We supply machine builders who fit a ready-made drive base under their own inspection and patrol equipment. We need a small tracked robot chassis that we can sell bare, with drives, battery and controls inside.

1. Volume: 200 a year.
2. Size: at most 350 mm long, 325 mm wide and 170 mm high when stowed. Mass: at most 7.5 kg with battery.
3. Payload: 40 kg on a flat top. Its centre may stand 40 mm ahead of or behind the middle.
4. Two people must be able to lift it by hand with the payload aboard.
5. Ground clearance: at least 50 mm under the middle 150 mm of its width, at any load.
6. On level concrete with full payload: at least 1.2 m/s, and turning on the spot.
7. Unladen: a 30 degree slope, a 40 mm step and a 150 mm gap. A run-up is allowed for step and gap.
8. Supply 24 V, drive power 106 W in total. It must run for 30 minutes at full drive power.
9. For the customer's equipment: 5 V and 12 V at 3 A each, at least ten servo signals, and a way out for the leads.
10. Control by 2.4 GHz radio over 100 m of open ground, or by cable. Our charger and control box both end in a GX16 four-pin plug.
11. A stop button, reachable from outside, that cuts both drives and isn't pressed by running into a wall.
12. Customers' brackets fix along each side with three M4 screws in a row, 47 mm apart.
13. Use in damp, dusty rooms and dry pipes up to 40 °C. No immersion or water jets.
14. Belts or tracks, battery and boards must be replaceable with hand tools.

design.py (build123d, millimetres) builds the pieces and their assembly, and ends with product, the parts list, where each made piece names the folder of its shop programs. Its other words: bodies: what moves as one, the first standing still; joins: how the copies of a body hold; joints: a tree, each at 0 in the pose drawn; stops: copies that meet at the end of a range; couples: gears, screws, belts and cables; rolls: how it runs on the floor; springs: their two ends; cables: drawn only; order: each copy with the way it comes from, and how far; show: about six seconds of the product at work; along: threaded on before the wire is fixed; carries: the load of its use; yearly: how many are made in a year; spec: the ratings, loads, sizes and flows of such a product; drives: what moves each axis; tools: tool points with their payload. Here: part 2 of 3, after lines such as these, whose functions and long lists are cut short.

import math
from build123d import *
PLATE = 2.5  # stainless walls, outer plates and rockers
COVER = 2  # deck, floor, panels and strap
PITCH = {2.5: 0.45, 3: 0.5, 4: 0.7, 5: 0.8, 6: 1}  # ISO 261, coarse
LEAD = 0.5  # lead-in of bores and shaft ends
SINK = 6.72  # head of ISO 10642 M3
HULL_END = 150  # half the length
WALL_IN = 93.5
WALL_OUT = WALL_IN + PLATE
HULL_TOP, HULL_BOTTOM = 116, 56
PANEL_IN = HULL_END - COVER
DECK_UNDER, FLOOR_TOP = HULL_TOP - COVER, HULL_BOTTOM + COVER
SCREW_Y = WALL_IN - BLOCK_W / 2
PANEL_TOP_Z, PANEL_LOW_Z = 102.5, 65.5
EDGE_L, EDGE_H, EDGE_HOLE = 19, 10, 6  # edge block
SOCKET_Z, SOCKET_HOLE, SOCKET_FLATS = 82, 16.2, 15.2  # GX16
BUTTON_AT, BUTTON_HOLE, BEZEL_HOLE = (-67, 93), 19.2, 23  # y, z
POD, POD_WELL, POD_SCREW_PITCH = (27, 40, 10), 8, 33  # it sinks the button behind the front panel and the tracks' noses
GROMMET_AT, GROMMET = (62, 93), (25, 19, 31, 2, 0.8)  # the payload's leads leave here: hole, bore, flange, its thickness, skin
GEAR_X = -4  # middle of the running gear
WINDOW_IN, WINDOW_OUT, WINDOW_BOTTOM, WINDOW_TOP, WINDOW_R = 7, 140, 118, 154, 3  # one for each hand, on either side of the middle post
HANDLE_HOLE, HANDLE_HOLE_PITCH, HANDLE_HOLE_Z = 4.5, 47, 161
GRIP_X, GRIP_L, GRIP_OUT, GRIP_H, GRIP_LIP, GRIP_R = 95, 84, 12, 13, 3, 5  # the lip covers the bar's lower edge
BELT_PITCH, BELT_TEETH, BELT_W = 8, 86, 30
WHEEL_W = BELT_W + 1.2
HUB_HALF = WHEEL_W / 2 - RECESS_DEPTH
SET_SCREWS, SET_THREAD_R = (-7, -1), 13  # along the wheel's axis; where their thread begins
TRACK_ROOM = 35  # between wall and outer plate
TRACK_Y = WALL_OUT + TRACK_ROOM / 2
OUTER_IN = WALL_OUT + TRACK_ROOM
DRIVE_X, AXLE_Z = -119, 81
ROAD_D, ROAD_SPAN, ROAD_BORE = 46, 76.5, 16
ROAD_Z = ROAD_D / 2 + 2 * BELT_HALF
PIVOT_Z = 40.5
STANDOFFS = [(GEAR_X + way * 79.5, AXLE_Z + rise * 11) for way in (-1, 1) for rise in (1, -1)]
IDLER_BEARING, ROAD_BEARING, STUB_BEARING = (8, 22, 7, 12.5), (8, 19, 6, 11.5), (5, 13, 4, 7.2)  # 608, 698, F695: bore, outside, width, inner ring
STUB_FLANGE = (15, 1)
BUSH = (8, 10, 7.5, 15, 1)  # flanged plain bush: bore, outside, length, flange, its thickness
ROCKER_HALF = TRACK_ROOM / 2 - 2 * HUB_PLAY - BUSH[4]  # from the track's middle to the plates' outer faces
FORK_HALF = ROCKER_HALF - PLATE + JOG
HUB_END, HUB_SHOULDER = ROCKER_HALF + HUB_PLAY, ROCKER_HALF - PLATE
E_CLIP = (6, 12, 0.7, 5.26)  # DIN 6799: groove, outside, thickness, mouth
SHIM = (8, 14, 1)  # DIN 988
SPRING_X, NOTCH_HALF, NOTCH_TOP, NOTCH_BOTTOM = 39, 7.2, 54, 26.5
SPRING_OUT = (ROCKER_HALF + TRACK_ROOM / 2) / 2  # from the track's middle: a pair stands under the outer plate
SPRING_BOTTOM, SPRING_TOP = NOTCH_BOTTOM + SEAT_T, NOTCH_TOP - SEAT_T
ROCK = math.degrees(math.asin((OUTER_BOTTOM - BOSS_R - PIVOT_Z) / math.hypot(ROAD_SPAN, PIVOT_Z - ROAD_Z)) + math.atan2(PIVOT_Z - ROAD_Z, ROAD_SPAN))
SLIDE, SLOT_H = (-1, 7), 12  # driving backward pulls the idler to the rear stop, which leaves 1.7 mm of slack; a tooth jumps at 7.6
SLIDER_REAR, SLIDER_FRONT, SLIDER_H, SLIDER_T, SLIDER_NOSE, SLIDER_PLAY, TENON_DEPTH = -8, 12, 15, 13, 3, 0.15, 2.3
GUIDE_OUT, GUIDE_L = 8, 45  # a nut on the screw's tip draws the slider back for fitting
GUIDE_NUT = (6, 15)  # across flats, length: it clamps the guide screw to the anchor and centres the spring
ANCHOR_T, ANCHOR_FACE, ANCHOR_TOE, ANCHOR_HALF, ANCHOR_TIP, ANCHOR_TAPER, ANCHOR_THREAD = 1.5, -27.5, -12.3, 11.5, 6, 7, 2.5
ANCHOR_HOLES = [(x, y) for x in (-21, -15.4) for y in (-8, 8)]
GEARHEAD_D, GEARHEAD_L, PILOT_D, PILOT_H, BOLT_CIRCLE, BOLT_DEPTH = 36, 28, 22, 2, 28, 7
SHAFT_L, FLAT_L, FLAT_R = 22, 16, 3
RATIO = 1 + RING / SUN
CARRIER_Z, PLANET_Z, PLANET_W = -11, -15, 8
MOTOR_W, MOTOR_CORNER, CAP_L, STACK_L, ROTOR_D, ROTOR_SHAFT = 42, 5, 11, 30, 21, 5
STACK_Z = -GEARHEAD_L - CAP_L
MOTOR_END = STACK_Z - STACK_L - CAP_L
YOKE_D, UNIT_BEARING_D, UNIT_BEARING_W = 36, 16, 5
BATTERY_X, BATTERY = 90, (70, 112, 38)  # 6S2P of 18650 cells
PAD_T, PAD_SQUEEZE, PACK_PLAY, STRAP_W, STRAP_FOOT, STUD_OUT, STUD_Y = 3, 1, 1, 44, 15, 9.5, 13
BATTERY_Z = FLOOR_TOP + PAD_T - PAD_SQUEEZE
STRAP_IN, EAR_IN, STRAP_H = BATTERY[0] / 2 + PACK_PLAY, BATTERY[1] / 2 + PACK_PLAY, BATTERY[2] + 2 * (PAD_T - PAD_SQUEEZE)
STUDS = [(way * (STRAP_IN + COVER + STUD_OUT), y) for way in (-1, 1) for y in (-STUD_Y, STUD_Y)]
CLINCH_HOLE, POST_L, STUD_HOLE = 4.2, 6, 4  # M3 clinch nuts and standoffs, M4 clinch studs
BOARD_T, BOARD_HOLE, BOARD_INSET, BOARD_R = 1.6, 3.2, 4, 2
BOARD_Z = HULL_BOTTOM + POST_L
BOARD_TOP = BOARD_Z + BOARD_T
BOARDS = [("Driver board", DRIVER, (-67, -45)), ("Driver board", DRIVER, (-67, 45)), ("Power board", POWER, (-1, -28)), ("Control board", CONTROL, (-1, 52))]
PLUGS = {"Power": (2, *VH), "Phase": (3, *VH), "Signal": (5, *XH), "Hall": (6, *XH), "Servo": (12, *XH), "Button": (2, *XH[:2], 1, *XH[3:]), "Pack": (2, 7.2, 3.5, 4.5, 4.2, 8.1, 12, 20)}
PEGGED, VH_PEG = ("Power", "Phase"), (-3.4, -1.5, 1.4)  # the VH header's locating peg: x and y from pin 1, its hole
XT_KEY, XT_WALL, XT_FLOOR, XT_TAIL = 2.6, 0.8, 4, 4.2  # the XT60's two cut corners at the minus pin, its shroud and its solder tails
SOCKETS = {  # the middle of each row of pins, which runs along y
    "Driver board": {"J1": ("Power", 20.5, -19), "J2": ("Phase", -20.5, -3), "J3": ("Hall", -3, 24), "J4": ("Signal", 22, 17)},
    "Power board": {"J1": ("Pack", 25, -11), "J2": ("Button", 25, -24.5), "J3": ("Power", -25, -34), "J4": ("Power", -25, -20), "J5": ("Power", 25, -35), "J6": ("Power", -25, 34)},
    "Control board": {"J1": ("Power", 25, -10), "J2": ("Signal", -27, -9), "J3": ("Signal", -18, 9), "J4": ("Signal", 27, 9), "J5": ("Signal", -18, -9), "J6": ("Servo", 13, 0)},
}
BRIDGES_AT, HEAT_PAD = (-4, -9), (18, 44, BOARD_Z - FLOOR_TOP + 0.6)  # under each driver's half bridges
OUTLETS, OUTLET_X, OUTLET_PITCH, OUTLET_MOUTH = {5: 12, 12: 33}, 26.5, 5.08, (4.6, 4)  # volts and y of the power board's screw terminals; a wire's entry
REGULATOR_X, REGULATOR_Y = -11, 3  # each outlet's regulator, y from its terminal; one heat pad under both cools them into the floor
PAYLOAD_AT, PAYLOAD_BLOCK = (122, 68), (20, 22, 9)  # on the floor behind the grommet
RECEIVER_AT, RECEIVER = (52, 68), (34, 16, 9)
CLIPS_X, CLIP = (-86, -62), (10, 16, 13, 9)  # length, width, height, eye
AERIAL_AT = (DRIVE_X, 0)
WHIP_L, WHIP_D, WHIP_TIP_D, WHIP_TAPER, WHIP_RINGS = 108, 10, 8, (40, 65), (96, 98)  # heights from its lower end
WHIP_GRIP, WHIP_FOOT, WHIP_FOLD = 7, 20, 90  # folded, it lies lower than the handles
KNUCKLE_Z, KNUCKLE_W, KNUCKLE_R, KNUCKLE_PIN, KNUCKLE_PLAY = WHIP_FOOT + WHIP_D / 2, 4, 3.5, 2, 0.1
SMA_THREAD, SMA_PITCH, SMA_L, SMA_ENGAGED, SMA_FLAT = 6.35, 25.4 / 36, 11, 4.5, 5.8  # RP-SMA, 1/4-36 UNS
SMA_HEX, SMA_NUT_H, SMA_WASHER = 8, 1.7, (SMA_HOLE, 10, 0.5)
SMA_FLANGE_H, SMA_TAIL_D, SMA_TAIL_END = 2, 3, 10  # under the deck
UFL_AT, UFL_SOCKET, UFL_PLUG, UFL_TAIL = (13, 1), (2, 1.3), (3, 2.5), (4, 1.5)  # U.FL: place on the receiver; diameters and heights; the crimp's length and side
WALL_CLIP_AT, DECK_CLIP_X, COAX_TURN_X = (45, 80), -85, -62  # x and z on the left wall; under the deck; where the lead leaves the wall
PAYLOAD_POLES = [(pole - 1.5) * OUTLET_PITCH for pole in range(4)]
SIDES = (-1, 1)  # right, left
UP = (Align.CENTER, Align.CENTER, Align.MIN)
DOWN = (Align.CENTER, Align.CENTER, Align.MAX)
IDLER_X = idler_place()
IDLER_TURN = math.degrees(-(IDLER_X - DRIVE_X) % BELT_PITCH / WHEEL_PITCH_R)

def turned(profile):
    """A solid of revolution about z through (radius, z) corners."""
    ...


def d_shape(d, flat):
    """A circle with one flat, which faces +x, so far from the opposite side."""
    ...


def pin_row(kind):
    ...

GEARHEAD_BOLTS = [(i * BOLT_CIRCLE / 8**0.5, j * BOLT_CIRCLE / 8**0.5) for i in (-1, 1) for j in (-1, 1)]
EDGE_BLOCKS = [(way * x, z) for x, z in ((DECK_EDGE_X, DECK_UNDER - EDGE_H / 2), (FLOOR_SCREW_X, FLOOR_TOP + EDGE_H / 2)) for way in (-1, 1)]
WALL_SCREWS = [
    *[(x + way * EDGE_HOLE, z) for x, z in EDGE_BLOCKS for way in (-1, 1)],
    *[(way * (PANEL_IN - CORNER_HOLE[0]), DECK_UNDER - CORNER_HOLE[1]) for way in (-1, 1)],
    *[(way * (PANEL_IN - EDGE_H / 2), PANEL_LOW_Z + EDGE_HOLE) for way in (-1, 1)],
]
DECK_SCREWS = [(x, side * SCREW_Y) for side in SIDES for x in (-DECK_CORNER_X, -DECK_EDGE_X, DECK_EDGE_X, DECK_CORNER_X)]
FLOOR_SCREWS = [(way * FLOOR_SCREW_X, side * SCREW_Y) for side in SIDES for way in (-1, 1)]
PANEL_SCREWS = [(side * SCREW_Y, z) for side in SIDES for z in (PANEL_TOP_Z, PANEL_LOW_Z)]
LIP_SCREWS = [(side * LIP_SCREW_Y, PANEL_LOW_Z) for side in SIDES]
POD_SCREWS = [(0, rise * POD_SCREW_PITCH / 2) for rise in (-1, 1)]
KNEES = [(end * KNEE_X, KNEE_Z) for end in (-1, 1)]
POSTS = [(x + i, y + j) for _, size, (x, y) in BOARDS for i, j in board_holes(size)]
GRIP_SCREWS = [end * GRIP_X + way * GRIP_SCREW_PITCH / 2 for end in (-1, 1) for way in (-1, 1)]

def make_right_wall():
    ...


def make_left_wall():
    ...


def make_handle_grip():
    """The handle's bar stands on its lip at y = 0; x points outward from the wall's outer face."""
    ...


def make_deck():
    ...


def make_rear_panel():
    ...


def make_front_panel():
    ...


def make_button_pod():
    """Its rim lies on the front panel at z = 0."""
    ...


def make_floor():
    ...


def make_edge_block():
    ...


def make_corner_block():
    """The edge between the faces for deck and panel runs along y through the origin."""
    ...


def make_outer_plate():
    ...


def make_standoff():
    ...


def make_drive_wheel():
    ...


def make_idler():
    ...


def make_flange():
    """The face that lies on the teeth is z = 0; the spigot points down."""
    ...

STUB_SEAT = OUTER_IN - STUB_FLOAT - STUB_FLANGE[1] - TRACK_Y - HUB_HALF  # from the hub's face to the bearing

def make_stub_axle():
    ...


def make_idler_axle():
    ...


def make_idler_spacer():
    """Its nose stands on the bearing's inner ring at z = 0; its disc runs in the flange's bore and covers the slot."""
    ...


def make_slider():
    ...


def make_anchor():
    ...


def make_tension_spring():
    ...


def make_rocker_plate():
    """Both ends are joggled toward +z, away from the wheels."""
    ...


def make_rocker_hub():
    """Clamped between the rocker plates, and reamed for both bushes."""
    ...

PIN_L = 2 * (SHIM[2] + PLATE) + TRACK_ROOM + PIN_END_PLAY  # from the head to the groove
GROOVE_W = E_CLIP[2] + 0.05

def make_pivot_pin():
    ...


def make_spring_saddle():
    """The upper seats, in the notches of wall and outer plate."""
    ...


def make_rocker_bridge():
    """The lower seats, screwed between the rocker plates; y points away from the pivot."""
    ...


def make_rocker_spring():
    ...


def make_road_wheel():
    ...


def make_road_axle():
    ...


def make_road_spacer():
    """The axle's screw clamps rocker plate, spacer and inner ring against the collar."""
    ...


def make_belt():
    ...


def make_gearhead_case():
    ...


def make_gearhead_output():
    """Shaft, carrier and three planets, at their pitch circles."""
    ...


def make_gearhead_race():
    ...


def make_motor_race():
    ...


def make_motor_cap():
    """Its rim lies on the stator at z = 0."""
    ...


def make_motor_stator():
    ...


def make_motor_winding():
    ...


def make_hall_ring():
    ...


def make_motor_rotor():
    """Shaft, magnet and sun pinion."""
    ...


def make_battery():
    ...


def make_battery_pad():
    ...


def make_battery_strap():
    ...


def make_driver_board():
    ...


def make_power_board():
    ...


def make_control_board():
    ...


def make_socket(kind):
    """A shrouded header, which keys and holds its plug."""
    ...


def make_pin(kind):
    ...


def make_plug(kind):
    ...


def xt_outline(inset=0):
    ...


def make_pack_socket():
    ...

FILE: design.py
def make_pack_pin():
    pin, tail, tip, foot = PLUGS["Pack"][2] / 2, XT_TAIL / 2, PLUGS["Pack"][6] - 1, -BOARD_T - 1.5
    return turned([(0, foot), (tail, foot), (tail, XT_FLOOR), (pin, XT_FLOOR), (pin, tip - LEAD), (pin - LEAD, tip), (0, tip)])


def make_pack_plug():
    """Its contacts grip the socket's split pins."""
    _, _, pin, _, _, _, height, top = PLUGS["Pack"]
    with BuildPart() as plug:
        extrude(Pos(0, 0, height) * xt_outline(), amount=top - height)
        extrude(Pos(0, 0, height) * xt_outline(XT_WALL + 0.1), amount=XT_FLOOR + 0.3 - height)
        with Locations(*[(0, y, height) for y in pin_row("Pack")]):
            Cylinder(pin / 2, height, align=DOWN, mode=Mode.SUBTRACT)
    return plug.part


def make_heat_pad():
    with BuildPart() as pad:
        Box(*HEAT_PAD, align=UP)
    return pad.part


def make_payload_terminal():
    """Four spring terminals, with a lever on each."""
    length, width, height = PAYLOAD_BLOCK
    with BuildPart() as block:
        Box(length, width, height - 1, align=UP)
        with Locations(*[(0, y, height - 1) for y in PAYLOAD_POLES]):
            Box(length - 6, OUTLET_PITCH - 1.5, 1, align=UP)
    return block.part


def make_receiver():
    with BuildPart() as receiver:
        Box(*RECEIVER, align=UP)
        fillet(receiver.edges().filter_by(Axis.Z), 2)
        with Locations((*UFL_AT, RECEIVER[2])):
            Cylinder(UFL_SOCKET[0] / 2, UFL_SOCKET[1], align=UP)
    return receiver.part


def make_grommet():
    """The panel's outer face is z = 0; the skin is pierced when a payload is fitted."""
    hole, bore, outside, flange, skin = GROMMET
    with BuildPart() as grommet:
        with Locations((0, 0, flange / 2), (0, 0, -COVER - flange / 2)):
            Cylinder(outside / 2, flange)
        fillet(grommet.edges(), 0.4 * flange)
        Cylinder(hole / 2, COVER, align=DOWN)
        with Locations((0, 0, flange - skin)):
            Cylinder(bore / 2, 2 * flange + COVER, align=DOWN, mode=Mode.SUBTRACT)
    return grommet.part


def make_cable_clip():
    length, width, height, eye = CLIP
    with BuildPart() as clip:
        Box(length + 6, width, 1.5, align=UP)
        Box(length / 2, eye + 3, height, align=UP)
        with Locations((0, 0, height / 2 + 0.5)):
            Box(length, eye, eye, mode=Mode.SUBTRACT)
    return clip.part


# ---- Aerial: foot and blade are measured from the whip's lower end
def make_aerial_foot():
    """The RP-SMA plug in its grip, with the tongue of the knuckle."""
    r, bore = WHIP_D / 2, SMA_THREAD / 2
    with BuildPart() as foot:
        add(turned([(0, SMA_ENGAGED), (bore, SMA_ENGAGED), (bore, 0), (r - LEAD, 0), (r, LEAD), (r, WHIP_GRIP), (r - 0.3, WHIP_GRIP), (r - 0.3, WHIP_GRIP + 1), (r, WHIP_GRIP + 1), (r, WHIP_FOOT), (0, WHIP_FOOT)]))
        with BuildSketch(Plane.YZ), Locations((0, KNUCKLE_Z)):
            Circle(KNUCKLE_R)
            Rectangle(2 * KNUCKLE_R, KNUCKLE_Z - WHIP_FOOT, align=(Align.CENTER, Align.MAX))
            Circle((KNUCKLE_PIN + KNUCKLE_PLAY) / 2, mode=Mode.SUBTRACT)
        extrude(amount=KNUCKLE_W / 2, both=True)
    return foot.part


def make_aerial():
    """A sleeve dipole, which needs no ground plane. Its fork is rounded on the side that it folds to."""
    r, tip, slot = WHIP_D / 2, WHIP_TIP_D / 2, KNUCKLE_W + 2 * KNUCKLE_PLAY
    rings = [corner for z in WHIP_RINGS for corner in ((tip, z - 0.4), (tip - 0.3, z), (tip, z + 0.4))]
    with BuildPart() as blade:
        add(turned([(0, WHIP_FOOT), (r, WHIP_FOOT), (r, WHIP_TAPER[0]), (tip, WHIP_TAPER[1]), *rings, (tip, WHIP_L), (0, WHIP_L)]))
        fillet(blade.edges().sort_by(Axis.Z)[-1], tip - 0.5)
        with BuildSketch(Plane.YZ), Locations((0, KNUCKLE_Z)):
            Rectangle(WHIP_D, WHIP_D, align=(Align.MAX, Align.MAX))
            Circle(r - KNUCKLE_PLAY, mode=Mode.SUBTRACT)
        extrude(amount=r, both=True, mode=Mode.SUBTRACT)
        with Locations((0, 0, KNUCKLE_Z + KNUCKLE_R + 2 * KNUCKLE_PLAY)):
            Box(slot, 2 * WHIP_D, WHIP_D, align=DOWN, mode=Mode.SUBTRACT)
        with Locations((0, 0, KNUCKLE_Z)):
            Cylinder(KNUCKLE_PIN / 2, slot + 2, rotation=(0, 90, 0))
    return blade.part


def make_aerial_socket():
    """Its flange bears under the deck at z = 0; the flat keeps it from turning when the whip is screwed on."""
    with BuildPart() as socket:
        extrude(d_shape(SMA_THREAD, SMA_FLAT), amount=SMA_L)
        chamfer(socket.edges().group_by(Axis.Z)[-1], LEAD)
        with BuildSketch():
            RegularPolygon(SMA_HEX / 2, 6, major_radius=False)
        extrude(amount=-SMA_FLANGE_H)
        Cylinder(SMA_TAIL_D / 2, SMA_TAIL_END, align=DOWN)
    return socket.part


def make_aerial_plug():
    """It stands on the receiver at z = 0; the lead leaves along y."""
    (d, height), (length, side) = UFL_PLUG, UFL_TAIL
    with BuildPart() as plug:
        Cylinder(d / 2, height, align=UP)
        with Locations((0, 0, height)):
            Box(side, length, side, align=(Align.CENTER, Align.MIN, Align.MAX))
        Cylinder(UFL_SOCKET[0] / 2, UFL_SOCKET[1], align=UP, mode=Mode.SUBTRACT)
    return plug.part


# ---- GX16 socket, flange outside: the front of the panel is z = 0
GX_THREAD, GX_FRONT, GX_BACK, GX_CUP, GX_FLANGE, GX_BORE, GX_PIN = 16, 8.5, 9, 4.5, (20.5, 2.2), 13.2, 1
GX_PINS = [(3.8 * math.cos(math.radians(a)), 3.8 * math.sin(math.radians(a))) for a in (45, 135, 225, 315)]


def make_gx_shell():
    r, flange, thick = GX_THREAD / 2, GX_FLANGE[0] / 2, GX_FLANGE[1]
    with BuildPart() as shell:
        add(turned([(GX_BORE / 2, -GX_BACK), (r, -GX_BACK), (r, 0), (flange, 0), (flange, thick - 0.4), (flange - 0.4, thick), (r, thick), (r, GX_FRONT - 0.4), (r - 0.4, GX_FRONT), (GX_BORE / 2, GX_FRONT)]))
        with Locations((0, GX_BORE / 2, thick)):
            Box(2.2, 1.2, GX_FRONT, align=UP, mode=Mode.SUBTRACT)  # for the plug's key
        with GridLocations(SOCKET_FLATS - 0.2 + r, 0, 2, 1):
            Box(r, GX_THREAD, GX_BACK, align=DOWN, mode=Mode.SUBTRACT)  # flats against turning
    return shell.part


def make_gx_insert():
    with BuildPart() as insert:
        with Locations((0, 0, -GX_BACK)):
            Cylinder(GX_BORE / 2, GX_BACK + 1, align=UP)
        with Locations(*GX_PINS):
            Hole(GX_PIN / 2)
    return insert.part


def make_gx_pins():
    with BuildPart() as pins:
        with Locations(*[(x, y, -GX_BACK - GX_CUP) for x, y in GX_PINS]):
            Cylinder(GX_PIN / 2, GX_BACK + GX_CUP + GX_FRONT - 2, align=UP)
    return pins.part


# ---- 19 mm latching button: the floor of the pod's well is z = 0
BARREL, BARREL_L, BEZEL, KEY_D, KEY_TRAVEL, SWITCH_L, TAB_L, TAB_X = 19, 16, (22, 2), 14.5, 2.5, 30, 7, 4.75


def make_button_body():
    bezel, high, well = BEZEL[0] / 2, BEZEL[1], BEZEL[1] - 2.5 - KEY_TRAVEL
    with BuildPart() as body:
        add(turned([(0, well), (KEY_D / 2 + 0.1, well), (KEY_D / 2 + 0.1, high), (bezel - 0.8, high), (bezel, high - 0.8), (bezel, 0), (BARREL / 2, 0), (BARREL / 2, -BARREL_L),
                    (BARREL / 2 - 1, -BARREL_L), (BARREL / 2 - 1, -SWITCH_L), (0, -SWITCH_L)]))
        with Locations((-TAB_X, 0, -SWITCH_L), (TAB_X, 0, -SWITCH_L)):
            Box(0.5, 2.8, TAB_L, align=DOWN)
    return body.part


def make_button_key():
    with BuildPart() as key:
        with Locations((0, 0, BEZEL[1] - 2.5)):
            Cylinder(KEY_D / 2, 2.8, align=UP)
        fillet(key.edges().sort_by(Axis.Z)[-1], 0.25)
    return key.part


# ---- Standard parts
BUTTON_HEAD = {2.5: (4.7, 1.4, 1.5), 3: (5.7, 1.65, 2), 4: (7.6, 2.2, 2.5), 5: (9.5, 2.75, 3), 6: (10.5, 3.3, 4)}  # ISO 7380: head, its height, key
CAP_HEAD = {3: (5.5, 3, 2.5), 4: (7, 4, 3)}  # ISO 4762
WASHER = {4: (4.3, 9, 0.8), 5: (5.3, 10, 1), 6: (6.4, 12, 1.6)}  # ISO 7089


def screw(size, length, head, top, key, socket):
    with BuildPart() as body:
        add(head)
        add(turned([(0, 0), (size / 2, 0), (size / 2, 0.12 * size - length), (0.38 * size, -length), (0, -length)]))
        with BuildSketch(Plane.XY.offset(top)):
            RegularPolygon(key / 2, 6, major_radius=False)
        extrude(amount=-socket, mode=Mode.SUBTRACT)
    return body.part


def make_button_screw(size, length):
    d, h, key = BUTTON_HEAD[size]
    with BuildPart() as head:
        with BuildSketch(Plane.XZ):
            with BuildLine():
                Polyline((0.62 * key, h), (0, h), (0, 0), (d / 2, 0), (d / 2, 0.15 * h))
                RadiusArc((d / 2, 0.15 * h), (0.62 * key, h), -0.55 * d)
            make_face()
        revolve(axis=Axis.Z)
    return screw(size, length, head.part, h, key, 0.6 * h)


def make_cap_screw(size, length):
    d, h, key = CAP_HEAD[size]
    return screw(size, length, turned([(0, 0), (d / 2, 0), (d / 2, 0.9 * h), (0.45 * d, h), (0, h)]), h, key, 0.55 * h)


def make_sunk_screw(length):
    return screw(3, length, turned([(0, 0), (SINK / 2, 0), (0, -SINK / 2)]), 0, 2, 1.3)


def make_set_screw(length):
    return screw(4, length, turned([(0, 0), (1, 0), (1, -1), (0, -1)]), 0, 2, 3)


def make_ring(bore, outside, thickness):
    with BuildPart() as ring:
        Cylinder(outside / 2, thickness, align=UP)
        Hole(bore / 2)
    return ring.part


def make_nut(size, flats, height, collar=0):
    with BuildPart() as nut:
        with BuildSketch():
            RegularPolygon(flats / 2, 6, major_radius=False)
        extrude(amount=height)
        if collar:
            with Locations((0, 0, height)):
                Cone(0.47 * flats, 0.4 * flats, collar, align=UP)
        Hole(size / 2)
    return nut.part


def make_e_clip():
    groove, outside, thickness, mouth = E_CLIP
    with BuildPart() as clip:
        add(make_ring(groove, outside, thickness))
        Box(mouth, outside, thickness, align=(Align.CENTER, Align.MIN, Align.MIN), mode=Mode.SUBTRACT)
    return clip.part


def make_clinch_nut():
    return turned([(1.5, -0.9), (CLINCH_HOLE / 2, -0.9), (CLINCH_HOLE / 2, 0), (3.15, 0), (3.15, 1.5), (1.5, 1.5)])


def make_stud():
    return turned([(0, 0), (2, 0), (2, 11.5), (1.5, 12), (0, 12)])


def make_bush():
    bore, outside, length, flange, thick = BUSH
    return turned([(bore / 2, thick - 0.3), (bore / 2, thick - length), (outside / 2 - 0.45, thick - length), (outside / 2, thick - length + 0.8), (outside / 2, 0), (flange / 2, 0), (flange / 2, thick), (bore / 2 + 0.3, thick)])


def make_inner_ring(bearing):
    bore, _, width, ring = bearing
    return make_ring(bore, ring, width)


def make_outer_ring(bearing, flange=None):
    """With its two seals, which lie a little below the rings' faces."""
    _, outside, width, ring = bearing
    r, seal, lip = outside / 2, 0.43 * outside, ring / 2 + 0.05
    foot = [(flange[0] / 2, 0), (flange[0] / 2, flange[1]), (r, flange[1])] if flange else [(r - 0.3, 0), (r, 0.3)]
    return turned([(lip, 0.3), (seal, 0.3), (seal, 0), *foot, (r, width - 0.3), (r - 0.3, width), (seal, width), (seal, width - 0.3), (lip, width - 0.3)])


# ---- Places
def across(way, x, y, z):
    """z of the piece points along way * y, its x forward."""
    return Location(Plane((x, y, z), x_dir=(1, 0, 0), z_dir=(0, way, 0)))


def upright(way, x, y, z):
    """z of the piece points along way * y, its y up."""
    return Location(Plane((x, y, z), x_dir=(-way, 0, 0), z_dir=(0, way, 0)))


def lengthwise(way, x, y, z):
    """z of the piece points along way * x, its y up."""
    return Location(Plane((x, y, z), x_dir=(0, way, 0), z_dir=(way, 0, 0)))


ENDS = (-1, 1)  # rear and front; or a track's right and left face
MOTORS = [upright(side, DRIVE_X, side * WALL_IN, AXLE_Z) for side in SIDES]
DRIVE_WHEELS = [upright(side, DRIVE_X, side * TRACK_Y, AXLE_Z) for side in SIDES]
IDLER_AXLES = [across(side, IDLER_X, side * TRACK_Y, AXLE_Z) for side in SIDES]
IDLERS = [Location((IDLER_X, side * TRACK_Y, AXLE_Z), (0, IDLER_TURN, 0)) * upright(side, 0, 0, 0) for side in SIDES]
TENSIONERS = [across(way, IDLER_X, side * TRACK_Y + way * (TRACK_ROOM / 2 + PLATE), AXLE_Z) for side in SIDES for way in ENDS]
PIVOTS = [upright(side, GEAR_X, side * TRACK_Y, PIVOT_Z) for side in SIDES]
ROAD_WHEELS = [upright(side, GEAR_X + end * ROAD_SPAN, side * TRACK_Y, ROAD_Z) for side in SIDES for end in ENDS]
SEATS = [(end, GEAR_X + end * SPRING_X, side * TRACK_Y) for side in SIDES for end in ENDS]
SPRINGS = [(x, y + way * SPRING_OUT) for _, x, y in SEATS for way in ENDS]
BELTS = {side: across(-1, 0, side * TRACK_Y, 0) for side in SIDES}
STANDOFF_PLACES = [across(side, x, side * TRACK_Y, z) for side in SIDES for x, z in STANDOFFS]
GX_PLACE = lengthwise(-1, -HULL_END, 0, SOCKET_Z)
POD_PLACE = lengthwise(1, PANEL_IN, *BUTTON_AT)
BUTTON_PLACE = POD_PLACE * Pos(0, 0, -POD_WELL)
WHIP_Z = DECK_UNDER + SMA_L - SMA_ENGAGED
UFL_PLACE = (RECEIVER_AT[0] + UFL_AT[0], RECEIVER_AT[1] + UFL_AT[1], FLOOR_TOP + RECEIVER[2])
CLIPS = [*[Pos(x, 0, FLOOR_TOP) for x in CLIPS_X], across(-1, WALL_CLIP_AT[0], WALL_IN, WALL_CLIP_AT[1]), Location((DECK_CLIP_X, AERIAL_AT[1], DECK_UNDER), (180, 0, 0))]
HEAT_PADS = [*[Pos(*at, FLOOR_TOP) * Pos(BRIDGES_AT) for _, _, at in BOARDS[:2]], Pos(*BOARDS[2][2], FLOOR_TOP) * Pos(REGULATOR_X, sum(OUTLETS.values()) / 2 + REGULATOR_Y)]
CONNECTORS = [(kind, board, ref, (at[0] + x, at[1] + y, BOARD_TOP)) for board, (name, _, at) in enumerate(BOARDS) for ref, (kind, x, y) in SOCKETS[name].items()]


def faces(places, out):
    """For each place, the two that lie so far out along its axis and face outward."""
    return [place * Rot(turn, 0, 0) * Pos(0, 0, out) for place in places for turn in (180, 0)]


def connectors(kind):
    return [Pos(at) for sort, _, _, at in CONNECTORS if sort == kind]


def pins(kind):
    return [place * Pos(0, y, 0) for place in connectors(kind) for y in pin_row(kind)]


def copies(places, piece):
    return [place * piece for place in places]


if __name__ == "__main__":
    guides = [place * Pos(ANCHOR_FACE, 0, GUIDE_OUT) * Rot(0, 90, 0) for place in TENSIONERS]
    stub_bearings = [place * Pos(0, 0, HUB_HALF + STUB_SEAT) for place in DRIVE_WHEELS]
    idler_bearings = faces(IDLER_AXLES, HUB_HALF - IDLER_BEARING[2])
    road_bearings = faces(ROAD_WHEELS, BELT_W / 2 - ROAD_BEARING[2])
    edge_blocks = [place for side in SIDES for place in [*[Pos(x, side * SCREW_Y, z) for x, z in EDGE_BLOCKS], *[Location((end * (PANEL_IN - EDGE_H / 2), side * SCREW_Y, PANEL_LOW_Z), (0, 90, 0)) for end in ENDS]]]
    cover_screws = [*[Pos(x, y, HULL_TOP) for x, y in DECK_SCREWS], *[lengthwise(end, end * HULL_END, y, z) for end in ENDS for y, z in PANEL_SCREWS], *[Location((x, y, HULL_BOTTOM), (180, 0, 0)) for x, y in FLOOR_SCREWS]]
    assembly = Compound(children=[
        Pos(0, 0, HULL_BOTTOM) * make_floor(),  # Floor-1
        upright(-1, 0, -WALL_IN, 0) * make_right_wall(),  # Right wall-1
        upright(1, 0, WALL_IN, 0) * make_left_wall(),  # Left wall-1
        Pos(0, 0, DECK_UNDER) * make_deck(),  # Deck-1
        lengthwise(-1, -PANEL_IN, 0, 0) * make_rear_panel(),  # Rear panel-1
        lengthwise(1, PANEL_IN, 0, 0) * make_front_panel(),  # Front panel-1
        *copies(edge_blocks, make_edge_block()),  # Edge block
        *copies([Location((end * PANEL_IN, side * SCREW_Y, DECK_UNDER), (0, 0, 90 + 90 * end)) for side in SIDES for end in ENDS], make_corner_block()),  # Corner block
        *copies([across(side, x, side * WALL_OUT, z) for side in SIDES for x, z in WALL_SCREWS], make_sunk_screw(8)),  # Wall screw
        *copies([lengthwise(side, end * GRIP_X, side * WALL_OUT, WINDOW_TOP) for side in SIDES for end in ENDS], make_handle_grip()),  # Handle grip
        *copies([across(-side, x, side * WALL_IN, HANDLE_HOLE_Z) for side in SIDES for x in GRIP_SCREWS], make_sunk_screw(8)),  # Grip screw
        *copies(cover_screws, make_ring(*WASHER[4])),  # Cover washer
        *copies([place * Pos(0, 0, WASHER[4][2]) for place in cover_screws], make_button_screw(4, 10)),  # Cover screw

        *copies([lengthwise(-end, end * (PANEL_IN - COVER), y, z) for end in ENDS for y, z in LIP_SCREWS], make_clinch_nut()),  # Clinch nut
        *copies([lengthwise(end, end * HULL_END, y, z) for end in ENDS for y, z in LIP_SCREWS], make_button_screw(3, 6)),  # Lip screw
        *copies([across(-1, 0, side * (OUTER_IN + PLATE / 2) + PLATE / 2, 0) for side in SIDES], make_outer_plate()),  # Outer plate
        *copies(STANDOFF_PLACES, make_standoff()),  # Standoff
        *copies(faces(STANDOFF_PLACES, TRACK_ROOM / 2 + PLATE), make_ring(*WASHER[6])),  # Frame washer
        *copies(faces(STANDOFF_PLACES, TRACK_ROOM / 2 + PLATE + WASHER[6][2]), make_button_screw(6, 12)),  # Frame screw
        *copies(MOTORS, make_gearhead_case()),  # Gearhead case
        *copies(MOTORS, make_gearhead_output()),  # Gearhead output
        *copies([place * Pos(0, 0, z) for place in MOTORS for z in (CARRIER_Z + 0.5, PILOT_H - UNIT_BEARING_W)], make_gearhead_race()),  # Gearhead race
        *copies(faces([place * Pos(0, 0, STACK_Z - STACK_L / 2) for place in MOTORS], STACK_L / 2), make_motor_cap()),  # Motor cap
        *copies([place * Pos(0, 0, z) for place in MOTORS for z in (MOTOR_END, -GEARHEAD_L - UNIT_BEARING_W)], make_motor_race()),  # Motor race
        *copies([place * Pos(0, 0, STACK_Z) for place in MOTORS], make_motor_stator()),  # Motor stator
        *copies([place * Pos(0, 0, STACK_Z) for place in MOTORS], make_motor_winding()),  # Motor winding
        *copies([place * Pos(0, 0, MOTOR_END + UNIT_BEARING_W) for place in MOTORS], make_hall_ring()),  # Hall ring
        *copies(MOTORS, make_motor_rotor()),  # Motor rotor
        *copies([place * Pos(x, y, PLATE) for place in MOTORS for x, y in GEARHEAD_BOLTS], make_cap_screw(3, 8)),  # Gearhead screw
        *copies(DRIVE_WHEELS, make_drive_wheel()),  # Drive wheel
        *copies([place * Pos(0, FLAT_R + 8, z) * Rot(-90, 0, 0) for place in DRIVE_WHEELS for z in SET_SCREWS], make_set_screw(8)),  # Set screw
        *copies([place * Pos(0, 0, HUB_HALF) for place in DRIVE_WHEELS], make_stub_axle()),  # Stub axle
        *copies(stub_bearings, make_inner_ring(STUB_BEARING)),  # Stub bearing inner
        *copies(stub_bearings, make_outer_ring(STUB_BEARING, STUB_FLANGE)),  # Stub bearing outer
        *copies(IDLERS, make_idler()),  # Idler
        *copies(faces([DRIVE_WHEELS[0], IDLERS[0], DRIVE_WHEELS[1], IDLERS[1]], WHEEL_W / 2), make_flange()),  # Flange
        *copies(IDLER_AXLES, make_idler_axle()),  # Idler axle
        *copies(idler_bearings, make_inner_ring(IDLER_BEARING)),  # Idler bearing inner
        *copies(idler_bearings, make_outer_ring(IDLER_BEARING)),  # Idler bearing outer
        *copies(faces(IDLER_AXLES, HUB_HALF), make_idler_spacer()),  # Idler spacer
        *copies(TENSIONERS, make_slider()),  # Slider
        *copies(TENSIONERS, make_anchor()),  # Anchor
        *copies([place * Pos(x, y, ANCHOR_T) for place in TENSIONERS for x, y in ANCHOR_HOLES], make_button_screw(ANCHOR_THREAD, 4)),  # Anchor screw
        *copies(guides, make_tension_spring()),  # Tension spring
        *copies(guides, make_nut(4, *GUIDE_NUT)),  # Guide nut
        *copies([place * Rot(180, 0, 0) * Pos(0, 0, ANCHOR_T) for place in guides], make_ring(*WASHER[4])),  # Guide washer
        *copies([place * Rot(180, 0, 0) * Pos(0, 0, ANCHOR_T + WASHER[4][2]) for place in guides], make_cap_screw(4, GUIDE_L)),  # Guide screw
        *copies([upright(way * side, GEAR_X, side * (TRACK_Y + way * (ROCKER_HALF - PLATE)), 0) for side in SIDES for way in ENDS], make_rocker_plate()),  # Rocker plate
        *copies(PIVOTS, make_rocker_hub()),  # Rocker hub
        *copies(faces(PIVOTS, HUB_END), make_bush()),  # Pivot bush
        *copies(faces(PIVOTS, TRACK_ROOM / 2 + PLATE), make_ring(*SHIM)),  # Pivot shim
        *copies([place * Pos(0, 0, TRACK_ROOM / 2 + PLATE + SHIM[2]) for place in PIVOTS], make_pivot_pin()),  # Pivot pin
        *copies([place * Pos(0, 0, TRACK_ROOM / 2 + PLATE + SHIM[2] - PIN_L - GROOVE_W) for place in PIVOTS], make_e_clip()),  # Pivot clip
        *copies([Location((x, y, SPRING_BOTTOM), (0, 0, -90 * end)) for end, x, y in SEATS], make_rocker_bridge()),  # Rocker bridge
        *copies(faces([upright(side, GEAR_X + x, side * TRACK_Y, z) for side in SIDES for x, z in KNEES], ROCKER_HALF), make_button_screw(4, 10)),  # Knee screw
        *copies([Pos(x, y, SPRING_BOTTOM) for x, y in SPRINGS], make_rocker_spring()),  # Rocker spring
        *copies([Location((x, y, SPRING_TOP), (180, 0, 90)) for _, x, y in SEATS], make_spring_saddle()),  # Spring saddle
        *copies(ROAD_WHEELS, make_road_wheel()),  # Road wheel
        *copies(ROAD_WHEELS, make_road_axle()),  # Road axle
        *copies(road_bearings, make_inner_ring(ROAD_BEARING)),  # Road bearing inner
        *copies(road_bearings, make_outer_ring(ROAD_BEARING)),  # Road bearing outer
        *copies(faces(ROAD_WHEELS, BELT_W / 2), make_road_spacer()),  # Road spacer
        *copies(faces(ROAD_WHEELS, FORK_HALF + PLATE), make_ring(*WASHER[5])),  # Axle washer
        *copies(faces(ROAD_WHEELS, FORK_HALF + PLATE + WASHER[5][2]), make_button_screw(5, 10)),  # Axle screw
        BELTS[-1] * make_belt(),  # Right belt-1
        BELTS[1] * make_belt(),  # Left belt-1
        Pos(BATTERY_X, 0, BATTERY_Z) * make_battery(),  # Battery-1
        *copies([Pos(BATTERY_X, 0, z) for z in (FLOOR_TOP, FLOOR_TOP + STRAP_H - PAD_T)], make_battery_pad()),  # Battery pad
        Pos(BATTERY_X, 0, FLOOR_TOP) * make_battery_strap(),  # Battery strap-1
        *copies([Pos(BATTERY_X + x, y, HULL_BOTTOM) for x, y in STUDS], make_stud()),  # Strap stud
        *copies([Pos(BATTERY_X + x, y, FLOOR_TOP + COVER) for x, y in STUDS], make_nut(4, 7, 3.2, 1.8)),  # Strap nut
        *copies([Pos(x, y, HULL_BOTTOM) for x, y in POSTS], make_ring(3, CLINCH_HOLE, POST_L)),  # Board post
        *copies([Pos(*at, BOARD_Z) for _, _, at in BOARDS[:2]], make_driver_board()),  # Driver board
        Pos(*BOARDS[2][2], BOARD_Z) * make_power_board(),  # Power board-1
        Pos(*BOARDS[3][2], BOARD_Z) * make_control_board(),  # Control board-1
        *copies([Pos(x, y, BOARD_TOP) for x, y in POSTS], make_button_screw(3, 6)),  # Board screw
        *copies(HEAT_PADS, make_heat_pad()),  # Heat pad
        *copies(connectors("Power"), make_socket("Power")),  # Power socket
        *copies(pins("Power"), make_pin("Power")),  # Power pin
        *copies(connectors("Power"), make_plug("Power")),  # Power plug
        *copies(connectors("Phase"), make_socket("Phase")),  # Phase socket
        *copies(pins("Phase"), make_pin("Phase")),  # Phase pin
        *copies(connectors("Phase"), make_plug("Phase")),  # Phase plug
        *copies(connectors("Signal"), make_socket("Signal")),  # Signal socket
        *copies(pins("Signal"), make_pin("Signal")),  # Signal pin
        *copies(connectors("Signal"), make_plug("Signal")),  # Signal plug
        *copies(connectors("Hall"), make_socket("Hall")),  # Hall socket
        *copies(pins("Hall"), make_pin("Hall")),  # Hall pin
        *copies(connectors("Hall"), make_plug("Hall")),  # Hall plug
        *copies(connectors("Button"), make_socket("Button")),  # Button socket
        *copies(pins("Button"), make_pin("Button")),  # Button pin
        *copies(connectors("Button"), make_plug("Button")),  # Button plug
        *copies(connectors("Servo"), make_socket("Servo")),  # Servo socket
        *copies(pins("Servo"), make_pin("Servo")),  # Servo pin
        *copies(connectors("Servo"), make_plug("Servo")),  # Servo plug
        *copies(connectors("Pack"), make_pack_socket()),  # Pack socket
        *copies(pins("Pack"), make_pack_pin()),  # Pack pin
        *copies(connectors("Pack"), make_pack_plug()),  # Pack plug
        Pos(*PAYLOAD_AT, FLOOR_TOP) * make_payload_terminal(),  # Payload terminal-1
        lengthwise(1, HULL_END, *GROMMET_AT) * make_grommet(),  # Payload grommet-1
        Pos(*RECEIVER_AT, FLOOR_TOP) * make_receiver(),  # Receiver-1
        Pos(UFL_PLACE) * make_aerial_plug(),  # Aerial plug-1
        Pos(*AERIAL_AT, DECK_UNDER) * make_aerial_socket(),  # Aerial socket-1
        Pos(*AERIAL_AT, HULL_TOP) * make_ring(*SMA_WASHER),  # Aerial washer-1
        Pos(*AERIAL_AT, HULL_TOP + SMA_WASHER[2]) * make_nut(SMA_THREAD, SMA_HEX, SMA_NUT_H),  # Aerial nut-1
        Pos(*AERIAL_AT, WHIP_Z) * make_aerial_foot(),  # Aerial foot-1
        Pos(*AERIAL_AT, WHIP_Z) * make_aerial(),  # Aerial-1
        *copies(CLIPS, make_cable_clip()),  # Cable clip
        GX_PLACE * make_gx_shell(),  # Socket shell-1
        GX_PLACE * make_gx_insert(),  # Socket insert-1
        GX_PLACE * make_gx_pins(),  # Socket pins-1
        GX_PLACE * Pos(0, 0, -COVER - 2) * make_nut(GX_THREAD, 18, 2),  # Socket nut-1
        POD_PLACE * make_button_pod(),  # Button pod-1
        *copies([POD_PLACE * Pos(x, y, COVER) for x, y in POD_SCREWS], make_button_screw(3, 16)),  # Pod screw
        *copies([POD_PLACE * Pos(x, y, -POD[2] - 2.4) for x, y in POD_SCREWS], make_nut(3, 5.5, 2.4)),  # Pod nut
        BUTTON_PLACE * make_button_body(),  # Button body-1
        BUTTON_PLACE * make_button_key(),  # Button key-1
        POD_PLACE * Pos(0, 0, -POD[2] - 3) * make_nut(BARREL, 22, 3),  # Button nut-1
    ])


# ---- The product
def made(name, material, finish, **more):
    return {name: {"folder": name.lower().replace(" ", "_"), "material": material, "finish": finish, **more}}


def bought(name, article, finish, **more):
    return {name: {"bought": article, "finish": finish, **more}}


def thread(male, size, pitch, start, end):
    return {"male": male, "d": size, "pitch": pitch, "from": list(start), "to": list(end)}


def named(piece, *numbers):
    return [f"{piece}-{n}" for n in numbers]


def batch(piece, size, k=0):
    """The k-th run of so many copies."""
    return named(piece, *range(k * size + 1, (k + 1) * size + 1))


def put(names, way, travel):
    return {"put": names, "from": list(way), "travel": travel}


GEARMOTOR = "brushless motor 42 mm with planetary gearbox 5.18:1 and Hall sensors, 24 V 53 W, 1.1 N m at 460 rpm, 695 rpm without load"
GX = "front-mounted round connector GX16-4 with nut, 5 A"
BUTTON = "latching push button switch 19 mm, two solder tabs, 5 A"
WHIP = "whip aerial 2.4 GHz, 2 dBi dipole, 108 long, RP-SMA plug, on a friction hinge"
SMA = "RP-SMA bulkhead socket for the aerial, 50 ohm, with nut, toothed lock washer and 300 mm of 1.13 coaxial lead"
HEADER = {"Power": "JST VH shrouded header B2P-VH-FB-B, 2 pins, 7 A", "Phase": "JST VH shrouded header B3P-VH-FB-B, 3 pins, 7 A", "Signal": "JST XH header B5B-XH-A, 5 pins, 3 A",
          "Hall": "JST XH header B6B-XH-A, 6 pins, 3 A", "Button": "JST XH header B2B-XH-A, 2 pins, 3 A", "Servo": "JST XH header B12B-XH-A, 12 pins, 3 A"}
XT60 = "XT60 connector for boards, male, upright, 2 pins, 30 A"
F695 = "flanged ball bearing F695-2RS, 5 x 13 x 4"
TRACK = "endless timing belt HTD 8M, toothed on both sides, 30 wide, 688 long, 86 teeth"
STEEL, SHEET, BAR, ALLOY = "stainless steel", "stainless steel 304", "stainless steel 303", "aluminium 6061-T6"
FRAME, BRIGHT = "#77746a stainless steel", "#e4e8ec anodised aluminium"

pieces = {
    **made("Floor", "aluminium 5052-H32", BRIGHT),
    **made("Deck", ALLOY, BRIGHT),
    **made("Rear panel", ALLOY, BRIGHT),
    **made("Front panel", ALLOY, BRIGHT),
    **made("Right wall", SHEET, FRAME),  # walls and outer plates are cut from quarter-hard 304 (yield 515 MPa), for a hand's side load on handle and nose
    **made("Left wall", SHEET, FRAME),
    **made("Outer plate", SHEET, FRAME),
    **made("Rocker plate", "stainless spring steel 301", FRAME),
    **made("Anchor", SHEET, STEEL),
    **made("Edge block", ALLOY, "aluminium"),
    **made("Corner block", ALLOY, "aluminium"),
    **made("Standoff", BAR, STEEL),
    **made("Drive wheel", ALLOY, "aluminium"),
    **made("Idler", ALLOY, "aluminium"),
    **made("Flange", ALLOY, "aluminium"),
    **made("Stub axle", BAR, STEEL),
    **made("Idler axle", BAR, STEEL),
    **made("Slider", "acetal (POM)", "black plastic"),
    **made("Tension spring", "spring steel", "#24568c paint"),
    **made("Rocker hub", ALLOY, "aluminium"),
    **made("Pivot pin", BAR, STEEL),
    **made("Spring saddle", ALLOY, "aluminium"),
    **made("Rocker spring", SHEET, STEEL),
    **made("Road wheel", "acetal (POM)", "black plastic"),
    **made("Road axle", BAR, STEEL),
    **made("Battery strap", "aluminium 5052-H32", "aluminium"),
    **made("Battery pad", "foam", "black foam"),  # closed-cell EPDM with an adhesive back
    **made("Driver board", "FR4", "green plastic"),
    **made("Power board", "FR4", "green plastic"),
    **made("Control board", "FR4", "green plastic"),
    **made("Idler spacer", "acetal (POM)", "black plastic"),
    **made("Road spacer", BAR, STEEL),
    **made("Rocker bridge", ALLOY, "aluminium"),
    **made("Button pod", "PA12", "black plastic"),
    **made("Handle grip", "acetal (POM)", "black plastic"),
    # Screws are stainless A2 with a locking patch (DIN 267-28), and all bearings are 2RS
    **{name: {"bought": article, "finish": STEEL} for name, article in {
        "Wall screw": "ISO10642 M3x8", "Grip screw": "ISO10642 M3x8", "Cover screw": "ISO7380 M4x10", "Knee screw": "ISO7380 M4x10", "Lip screw": "ISO7380 M3x6", "Board screw": "ISO7380 M3x6", "Frame screw": "ISO7380 M6x12", "Axle screw": "ISO7380 M5x10",
        "Anchor screw": "ISO7380 M2.5x4", "Gearhead screw": "ISO4762 M3x8", "Set screw": "ISO4026 M4x8", "Pod screw": "ISO7380 M3x16", "Pod nut": "ISO4032 M3",
        "Cover washer": "ISO7089 M4", "Guide washer": "ISO7089 M4", "Axle washer": "ISO7089 M5", "Frame washer": "ISO7089 M6",
        "Pivot clip": "DIN6799 6", "Strap nut": "ISO10511 M4", "Strap stud": "STUD M4x12", "Clinch nut": "CLINCH M3", "Board post": "STANDOFF M3x6",
        "Idler bearing inner": "BEARING 608", "Idler bearing outer": "BEARING 608", "Road bearing inner": "BEARING 698", "Road bearing outer": "BEARING 698"}.items()},
    **bought("Stub bearing inner", F695, "steel", material="bearing steel 100Cr6", grams=0.7),
    **bought("Stub bearing outer", F695, "steel", material="bearing steel 100Cr6", grams=2.1),
    **bought("Guide screw", "socket head screw M4 x 45, fully threaded, stainless", STEEL, material=SHEET, grams=4.6, threads=[thread(True, 4, PITCH[4], (0, 0, 0), (0, 0, -GUIDE_L))]),
    **bought("Guide nut", "hexagon spacer M4 x 15, 6 across flats, tapped through, brass, nickel plated", "nickel", material="brass", grams=2.6, threads=[thread(False, 4, PITCH[4], (0, 0, 0), (0, 0, GUIDE_NUT[1]))]),
    **bought("Pivot shim", "shim ring 8 x 14 x 1, stainless, DIN 988", STEEL, material=SHEET, grams=0.8),
    **bought("Pivot bush", "flanged plain bush 8 x 10 x 7.5, flange 15, plastic", "dark grey plastic", material="filled pa6 with solid lubricant", grams=0.45),
    **bought("Right belt", TRACK, "#3a3f4a rubber", material="rubber", grams=150),
    **bought("Left belt", TRACK, "#3a3f4a rubber", material="rubber", grams=150),
    **bought("Gearhead case", GEARMOTOR, "steel", material="steel", grams=135, threads=[thread(False, 3, PITCH[3], (x, y, 0), (x, y, -BOLT_DEPTH)) for x, y in GEARHEAD_BOLTS]),
    **bought("Gearhead output", GEARMOTOR, "steel", material="steel C45", grams=44),
    **bought("Gearhead race", GEARMOTOR, "steel", material="steel", grams=4),
    **bought("Motor race", GEARMOTOR, "steel", material="steel", grams=5),
    **bought("Motor cap", GEARMOTOR, "aluminium", material="aluminium", grams=32),
    **bought("Motor stator", GEARMOTOR, "black paint", material="electrical steel M400-50A", grams=205),
    **bought("Motor winding", GEARMOTOR, "copper", material="copper", grams=70),
    **bought("Hall ring", GEARMOTOR, "green plastic", material="FR4", grams=2),
    **bought("Motor rotor", GEARMOTOR, "dark grey steel", material="steel", grams=85),
    **bought("Battery", "lithium-ion battery pack 6S2P, 22.2 V 5.2 Ah, 20 A, with protection board and thermistor", "blue plastic", material="lithium cells", grams=600),
    **bought("Heat pad", "thermal gap pad, silicone, 1.5 W/mK, 18 x 44, self-adhesive", "grey rubber", material="silicone", grams=7),
    **{name: entry for kind, article in HEADER.items() for name, entry in {
        **bought(f"{kind} socket", article, "white plastic", material="PA6", grams=0.8 if kind == "Servo" else 0.4), **bought(f"{kind} pin", article, "tin", material="brass, tinned", grams=0.15 if kind in PEGGED else 0.03)}.items()},
    **bought("Power plug", "JST VH plug VHR-2N, 10 A", "white plastic", material="PA6", grams=0.8),
    **bought("Phase plug", "JST VH plug VHR-3N, 10 A", "white plastic", material="PA6", grams=1.2),
    **bought("Signal plug", "JST XH plug XHP-5, 3 A", "white plastic", material="PA6", grams=0.5),
    **bought("Hall plug", "JST XH plug XHP-6, 3 A", "white plastic", material="PA6", grams=0.6),
    **bought("Button plug", "JST XH plug XHP-2, 3 A", "white plastic", material="PA6", grams=0.2),
    **bought("Servo plug", "JST XH plug XHP-12, 3 A", "white plastic", material="PA6", grams=1),  # for the buyer's leads
    **bought("Pack socket", XT60, "yellow plastic", material="PA6", grams=0.9),
    **bought("Pack pin", XT60, "gold", material="brass, gold plated", grams=1.1),
    **bought("Pack plug", "XT60 plug, female, 30 A", "yellow plastic", material="PA6", grams=3.5),
    **bought("Payload grommet", "rubber grommet, blind, for a 25 mm hole, 25 x 19, 2 mm panel", "black rubber", material="rubber", grams=3.28, flexible=True),
    **bought("Payload terminal", "lever terminal block, 4 poles, 20 A, on foam tape", "grey plastic", material="PA6", grams=9),
    **bought("Receiver", "radio receiver module 2.4 GHz, 16 channels, SBUS, 5 V 0.3 W, U.FL socket for an external aerial, on foam tape", "black plastic", material="ABS", grams=8),
    **bought("Aerial", WHIP, "black plastic", material="TPU", grams=5),
    **bought("Aerial foot", WHIP, "black plastic", material="PBT and brass", grams=4, threads=[thread(False, SMA_THREAD, SMA_PITCH, (0, 0, 0), (0, 0, SMA_ENGAGED))]),
    **bought("Aerial socket", SMA, "gold", material="brass, gold plated", grams=3.5, threads=[thread(True, SMA_THREAD, SMA_PITCH, (0, 0, 0), (0, 0, SMA_L))]),
    **bought("Aerial washer", SMA, "gold", material="phosphor bronze, gold plated", grams=0.2),
    **bought("Aerial nut", SMA, "gold", material="brass, gold plated", grams=0.35, threads=[thread(False, SMA_THREAD, SMA_PITCH, (0, 0, 0), (0, 0, SMA_NUT_H))]),
    **bought("Aerial plug", "U.FL plug, 50 ohm, crimped on the coaxial lead", "gold", material="phosphor bronze, gold plated", grams=0.1),
    **bought("Cable clip", "self-adhesive wire saddle, 9 mm eye, nylon", "white plastic", material="PA6", grams=0.8),
    **bought("Socket shell", GX, "nickel", material="zinc alloy, nickel plated", grams=9.6, threads=[thread(True, GX_THREAD, 1, (0, 0, 0), (0, 0, -GX_BACK))]),
    **bought("Socket insert", GX, "black plastic", material="phenolic", grams=1.2),
    **bought("Socket pins", GX, "brass", material="brass, silver plated", grams=0.5),
    **bought("Socket nut", GX, "nickel", material="brass, nickel plated", grams=1.4, threads=[thread(False, GX_THREAD, 1, (0, 0, 0), (0, 0, 2))]),
    **bought("Button body", BUTTON, STEEL, material=SHEET, grams=21.6, threads=[thread(True, BARREL, 1, (0, 0, 0), (0, 0, -BARREL_L))]),
    **bought("Button key", BUTTON, STEEL, material=SHEET, grams=3.6),
    **bought("Button nut", BUTTON, "nickel", material="nickel brass", grams=4.2, threads=[thread(False, BARREL, 1, (0, 0, 0), (0, 0, 3))]),
}

# The tensioner is balanced between its springs and the belt's pull, the rocker between its springs and the ground
bodies, joins, joints, couples, stops, springs, drives = {"hull": []}, [], [], [], [], [], []
for k, (side, hand) in enumerate(zip(SIDES, ("right", "left"))):
    n, y, track = k + 1, side * TRACK_Y, f"{hand.title()} belt-1"
    wall, plate, wheel, idler, hub = f"{hand.title()} wall-1", *[f"{piece}-{n}" for piece in ("Outer plate", "Drive wheel", "Idler", "Rocker hub")]
    flanges, arm = batch("Flange", 4, k), f"Rocker plate-{2 * n}"
    bodies[f"{hand} drive"] = [wheel, *flanges[:2], *batch("Set screw", 2, k), f"Stub axle-{n}", f"Stub bearing inner-{n}", f"Gearhead output-{n}"]
    bodies[f"{hand} rotor"] = [f"Motor rotor-{n}"]
    bodies[f"{hand} tensioner"] = [f"Idler axle-{n}", *[name for piece in ("Slider", "Idler spacer", "Idler bearing inner") for name in batch(piece, 2, k)]]
    bodies[f"{hand} idler"] = [idler, *flanges[2:], *batch("Idler bearing outer", 2, k)]
    bodies[f"{hand} rocker"] = [hub, *[name for piece in ("Rocker plate", "Pivot bush", "Rocker bridge", "Road axle") for name in batch(piece, 2, k)],
                                *[name for piece in ("Knee screw", "Axle screw", "Axle washer", "Road bearing inner", "Road spacer") for name in batch(piece, 4, k)]]
    joints += [
        {"name": f"{hand} track", "type": "hinge", "on": "hull", "moves": f"{hand} drive", "at": [DRIVE_X, y, AXLE_Z], "axis": [0, 1, 0]},
        {"name": f"{hand} rotor", "type": "hinge", "on": "hull", "moves": f"{hand} rotor", "at": [DRIVE_X, side * (WALL_IN + STACK_Z), AXLE_Z], "axis": [0, 1, 0]},
        {"name": f"{hand} tensioner", "type": "slide", "on": "hull", "moves": f"{hand} tensioner", "at": [IDLER_X, y, AXLE_Z], "axis": [1, 0, 0], "range": list(SLIDE), "holds_by": "load"},
        {"name": f"{hand} idler", "type": "hinge", "on": f"{hand} tensioner", "moves": f"{hand} idler", "at": [IDLER_X, y, AXLE_Z], "axis": [0, 1, 0]},
        {"name": f"{hand} rocker", "type": "hinge", "on": "hull", "moves": f"{hand} rocker", "at": [GEAR_X, y, PIVOT_Z], "axis": [0, 1, 0], "range": [-ROCK, ROCK], "holds_by": "load"},
    ]
    drives.append({"joint": f"{hand} track", "by": [f"Motor stator-{n}", f"Motor rotor-{n}"], "rated": 1.1, "peak": 2.2, "speed": 695 * 6})  # the driver folds a lasting peak back to the rated current, and brakes with no more than that
    couples += [
        {"follows": f"{hand} rotor", "drive": f"{hand} track", "ratio": RATIO, "between": [f"Motor rotor-{n}", f"Gearhead output-{n}"], "unit": True},
        {"follows": f"{hand} idler", "drive": f"{hand} track", "between": [wheel, idler], "belt": track},
    ]
    stops += [{"joint": f"{hand} rocker", "at": way * ROCK, "between": [arm, plate]} for way in ENDS]
    stops += [{"joint": f"{hand} tensioner", "at": at, "between": [f"Slider-{k + 2}", wall]} for at in SLIDE]
    joins += [[flange, host, "press"] for flange, host in zip(flanges, (wheel, wheel, idler, idler))]
    joins += [[f"Stub axle-{n}", wheel, "press"], [f"Stub bearing inner-{n}", f"Stub axle-{n}", "press"], [f"Pivot clip-{n}", f"Pivot pin-{n}", "snap"]]
    for j, (end, place) in enumerate(zip(ENDS, ("rear", "front"))):
        m, road = 2 * k + j + 1, f"{hand} {place} road wheel"
        bodies[road] = [f"Road wheel-{m}", *batch("Road bearing outer", 2, m - 1)]
        joints.append({"name": road, "type": "hinge", "on": f"{hand} rocker", "moves": road, "at": [GEAR_X + end * ROAD_SPAN, y, ROAD_Z], "axis": [0, 1, 0]})
        couples.append({"follows": road, "drive": f"{hand} track", "between": [wheel, f"Road wheel-{m}"], "belt": track})  # a plain wheel that rolls on the belt's inner teeth, 1.03 turns to the drive wheel's one
        joins += [[f"Idler bearing inner-{m}", f"Idler axle-{n}", "press"], [f"Idler bearing outer-{m}", idler, "press"], [f"Pivot bush-{m}", hub, "press"]]
        joins += [[ring, f"{host}-{m}", "press"] for piece, host in (("Road bearing inner", "Road axle"), ("Road bearing outer", "Road wheel")) for ring in batch(piece, 2, m - 1)]
        guide = y + end * (TRACK_ROOM / 2 + PLATE + GUIDE_OUT)
        springs.append({"copy": f"Tension spring-{m}", "from": ["hull", [IDLER_X + ANCHOR_FACE, guide, AXLE_Z]], "to": [f"{hand} tensioner", [IDLER_X + SLIDER_REAR, guide, AXLE_Z]]})
    springs += [{"copy": copy, "from": [f"{hand} rocker", [*at, SPRING_BOTTOM]], "to": ["hull", [*at, SPRING_TOP]]} for copy, at in zip(batch("Rocker spring", 4, k), SPRINGS[4 * k:])]
bodies["button"] = ["Button key-1"]
joints.append({"name": "button", "type": "slide", "on": "hull", "moves": "button", "at": [PANEL_IN - POD_WELL + BEZEL[1], *BUTTON_AT], "axis": [-1, 0, 0], "range": [0, KEY_TRAVEL]})
bodies["aerial"] = ["Aerial-1"]
joints.append({"name": "aerial", "type": "hinge", "on": "hull", "moves": "aerial", "at": [*AERIAL_AT, WHIP_Z + KNUCKLE_Z], "axis": [1, 0, 0], "range": [0, WHIP_FOLD], "holds_by": ["Aerial-1", "Aerial foot-1"]})
stops += [{"joint": "aerial", "at": at, "between": ["Aerial-1", "Aerial foot-1"]} for at in (0, WHIP_FOLD)]

BOARD_COPIES = ["Driver board-1", "Driver board-2", "Power board-1", "Control board-1"]
HEADERS = [(f"{kind} socket-{n}", batch(f"{kind} pin", PLUGS[kind][0], n - 1), f"{kind} plug-{n}", board) for kind in PLUGS for n, board in enumerate([board for sort, board, _, _ in CONNECTORS if sort == kind], 1)]
joins += [[name, "Floor-1", "press"] for name in batch("Clinch nut", 4) + batch("Strap stud", 4) + batch("Board post", len(POSTS))]
joins += [[name, "Floor-1", "glue"] for name in batch("Heat pad", len(HEAT_PADS)) + batch("Cable clip", len(CLIPS_X)) + ["Receiver-1", "Payload terminal-1", "Battery pad-1"]]  # by their adhesive backs
joins += [["Battery pad-2", "Battery strap-1", "glue"], ["Payload grommet-1", "Front panel-1", "snap"]]
WALL_CLIP, DECK_CLIP = named("Cable clip", len(CLIPS_X) + 1, len(CLIPS_X) + 2)
joins += [[WALL_CLIP, "Left wall-1", "glue"], [DECK_CLIP, "Deck-1", "glue"]]  # by their adhesive backs
joins.append(["Aerial plug-1", "Receiver-1", "press"])
for socket, posts, plug, board in HEADERS:
    joins += [[plug, post, "press"] for post in posts] if plug == "Pack plug-1" else [[plug, socket, "snap"]]
    joins += [*[[post, socket, "press"] for post in posts], *[[post, BOARD_COPIES[board], "solder"] for post in posts]]


def wire(d, colour, corners, bend=3.2):
    """A lead inside the hull, bent at its corners with a radius of so many diameters."""
    corners = [Vector(corner) for corner in corners]
    ways = [(b - a).normalized() for a, b in zip(corners, corners[1:])]
    points = [(corners[0], ways[0])]
    for corner, before, after in zip(corners[1:], ways, ways[1:]):
        back = bend * d * math.tan(math.radians(before.get_angle(after)) / 2)
        if back > 0.2:
            points += [(corner - before * back, before), (corner + after * back, after)]
    return {"d": d, "finish": f"{colour} plastic", "through": [["hull", list(point), list(way)] for point, way in points + [(corners[-1], ways[-1])]]}


def down_to(board, ref, level, pin=None):
    """From a height down into a plug: to one of its pins, or to its middle."""
    kind, (x, y, z) = next((sort, at) for sort, on, name, at in CONNECTORS if (on, name) == (board, ref))
    y += 0 if pin is None else pin_row(kind)[pin]
    return [(x, y, level), (x, y, z + PLUGS[kind][7])]


def pair(d, start, end, level):
    """Plus and minus from plug to plug."""
    return [wire(d, colour, down_to(*start, level + pin * (d + 0.2), pin)[::-1] + down_to(*end, level + pin * (d + 0.2), pin)) for pin, colour in enumerate(("red", "black"))]

def from_socket(pin, low, rise_x):
    """From a pin of the rear socket between the motors, through both clips, and up."""
    y, z = GX_PINS[pin][0], SOCKET_Z + GX_PINS[pin][1]
    return [(-HULL_END + GX_BACK + GX_CUP, y, z), (-124, y, z), (-104, y, low), (rise_x, y, low)]


# Rails, with the cables that carry them:
#   pack, 22.2 V (25.2 V full), 20 A      2.5 mm2 pair to the XT60 at power board J1, then the 15 A fuse F1; 8.4 A at rated load, 12.8 A at the peak
#   charger, 25.2 V, 2 A                  rear socket pins 3 and 4, 0.5 mm2 pair to power board J6, behind the fuse
#   button line, 24 V, 0.1 A              1 A fuse F2, pair from J2 to the button; it feeds the controller, precharges the bus and, 0.2 s later, closes K1
#   24 V bus, 16 A                        relay K1: button out cuts drives and converters, and takes the controller's enable from both drivers
#   each driver, 24 V, 2.8 A, 5 A peak    1.3 mm2 pairs from power board J3 and J4 to driver J1
#   each motor, 3.5 A, 7 A peak           three 0.75 mm2 phases from driver J2; Hall sensors, 5 V, five cores and a screen to driver J3, the only socket with six pins
#   controller, 24 V 40 mA to 5 V 0.15 A  step-down converter; pair from power board J5 to control board J1; speed, direction, enable and tacho in five cores from J2 and J3 to driver J4
#   receiver, 5 V, 60 mA                  three cores to control board J4; coaxial lead from its U.FL socket to the aerial's socket in the deck
#   control box, RS-485                   rear socket pins 1 and 2, pair to control board J5
#   expansion, 5 V 3 A and 12 V 3 A       0.75 mm2 pairs from power board J7 and J8 to the payload terminal; the buyer's leads reach it, and the servo header, through the grommet
#   servo header                          control board J6: ten signals and two earth pins; the servos take their 5 V from the payload terminal
# Each five-core cable is one lead to the middle of its plug
MOTOR_FACE, CAP_Y, CLIP_Z = DRIVE_X + MOTOR_W / 2, WALL_IN + MOTOR_END, FLOOR_TOP + CLIP[2] / 2 + 0.5
cables = [*pair(2.2, (2, "J3"), (0, "J1"), 89), *pair(2.2, (2, "J4"), (1, "J1"), 91), *pair(1.6, (2, "J5"), (3, "J1"), 104)]
for k, side in enumerate(SIDES):
    for pin, colour in enumerate(("yellow", "green", "blue")):
        drop = down_to(k, "J2", 93 + side * (pin - 1) * 2.5, pin)
        cables.append(wire(1.8, colour, [(MOTOR_FACE, side * (CAP_Y + 3), drop[0][2]), (drop[0][0], side * (CAP_Y + 3), drop[0][2]), *drop]))
    drop, lane = down_to(k, "J3", 85), side * (CAP_Y + 7.5)
    cables.append(wire(3, "grey", [(MOTOR_FACE, lane, 85), *([(drop[0][0], lane, 85)] if side > 0 else []), *drop]))
    cables.append(wire(3, "grey", down_to(k, "J4", 103 - 17 * k)[::-1] + down_to(3, ("J2", "J3")[k], 103 - 17 * k)))
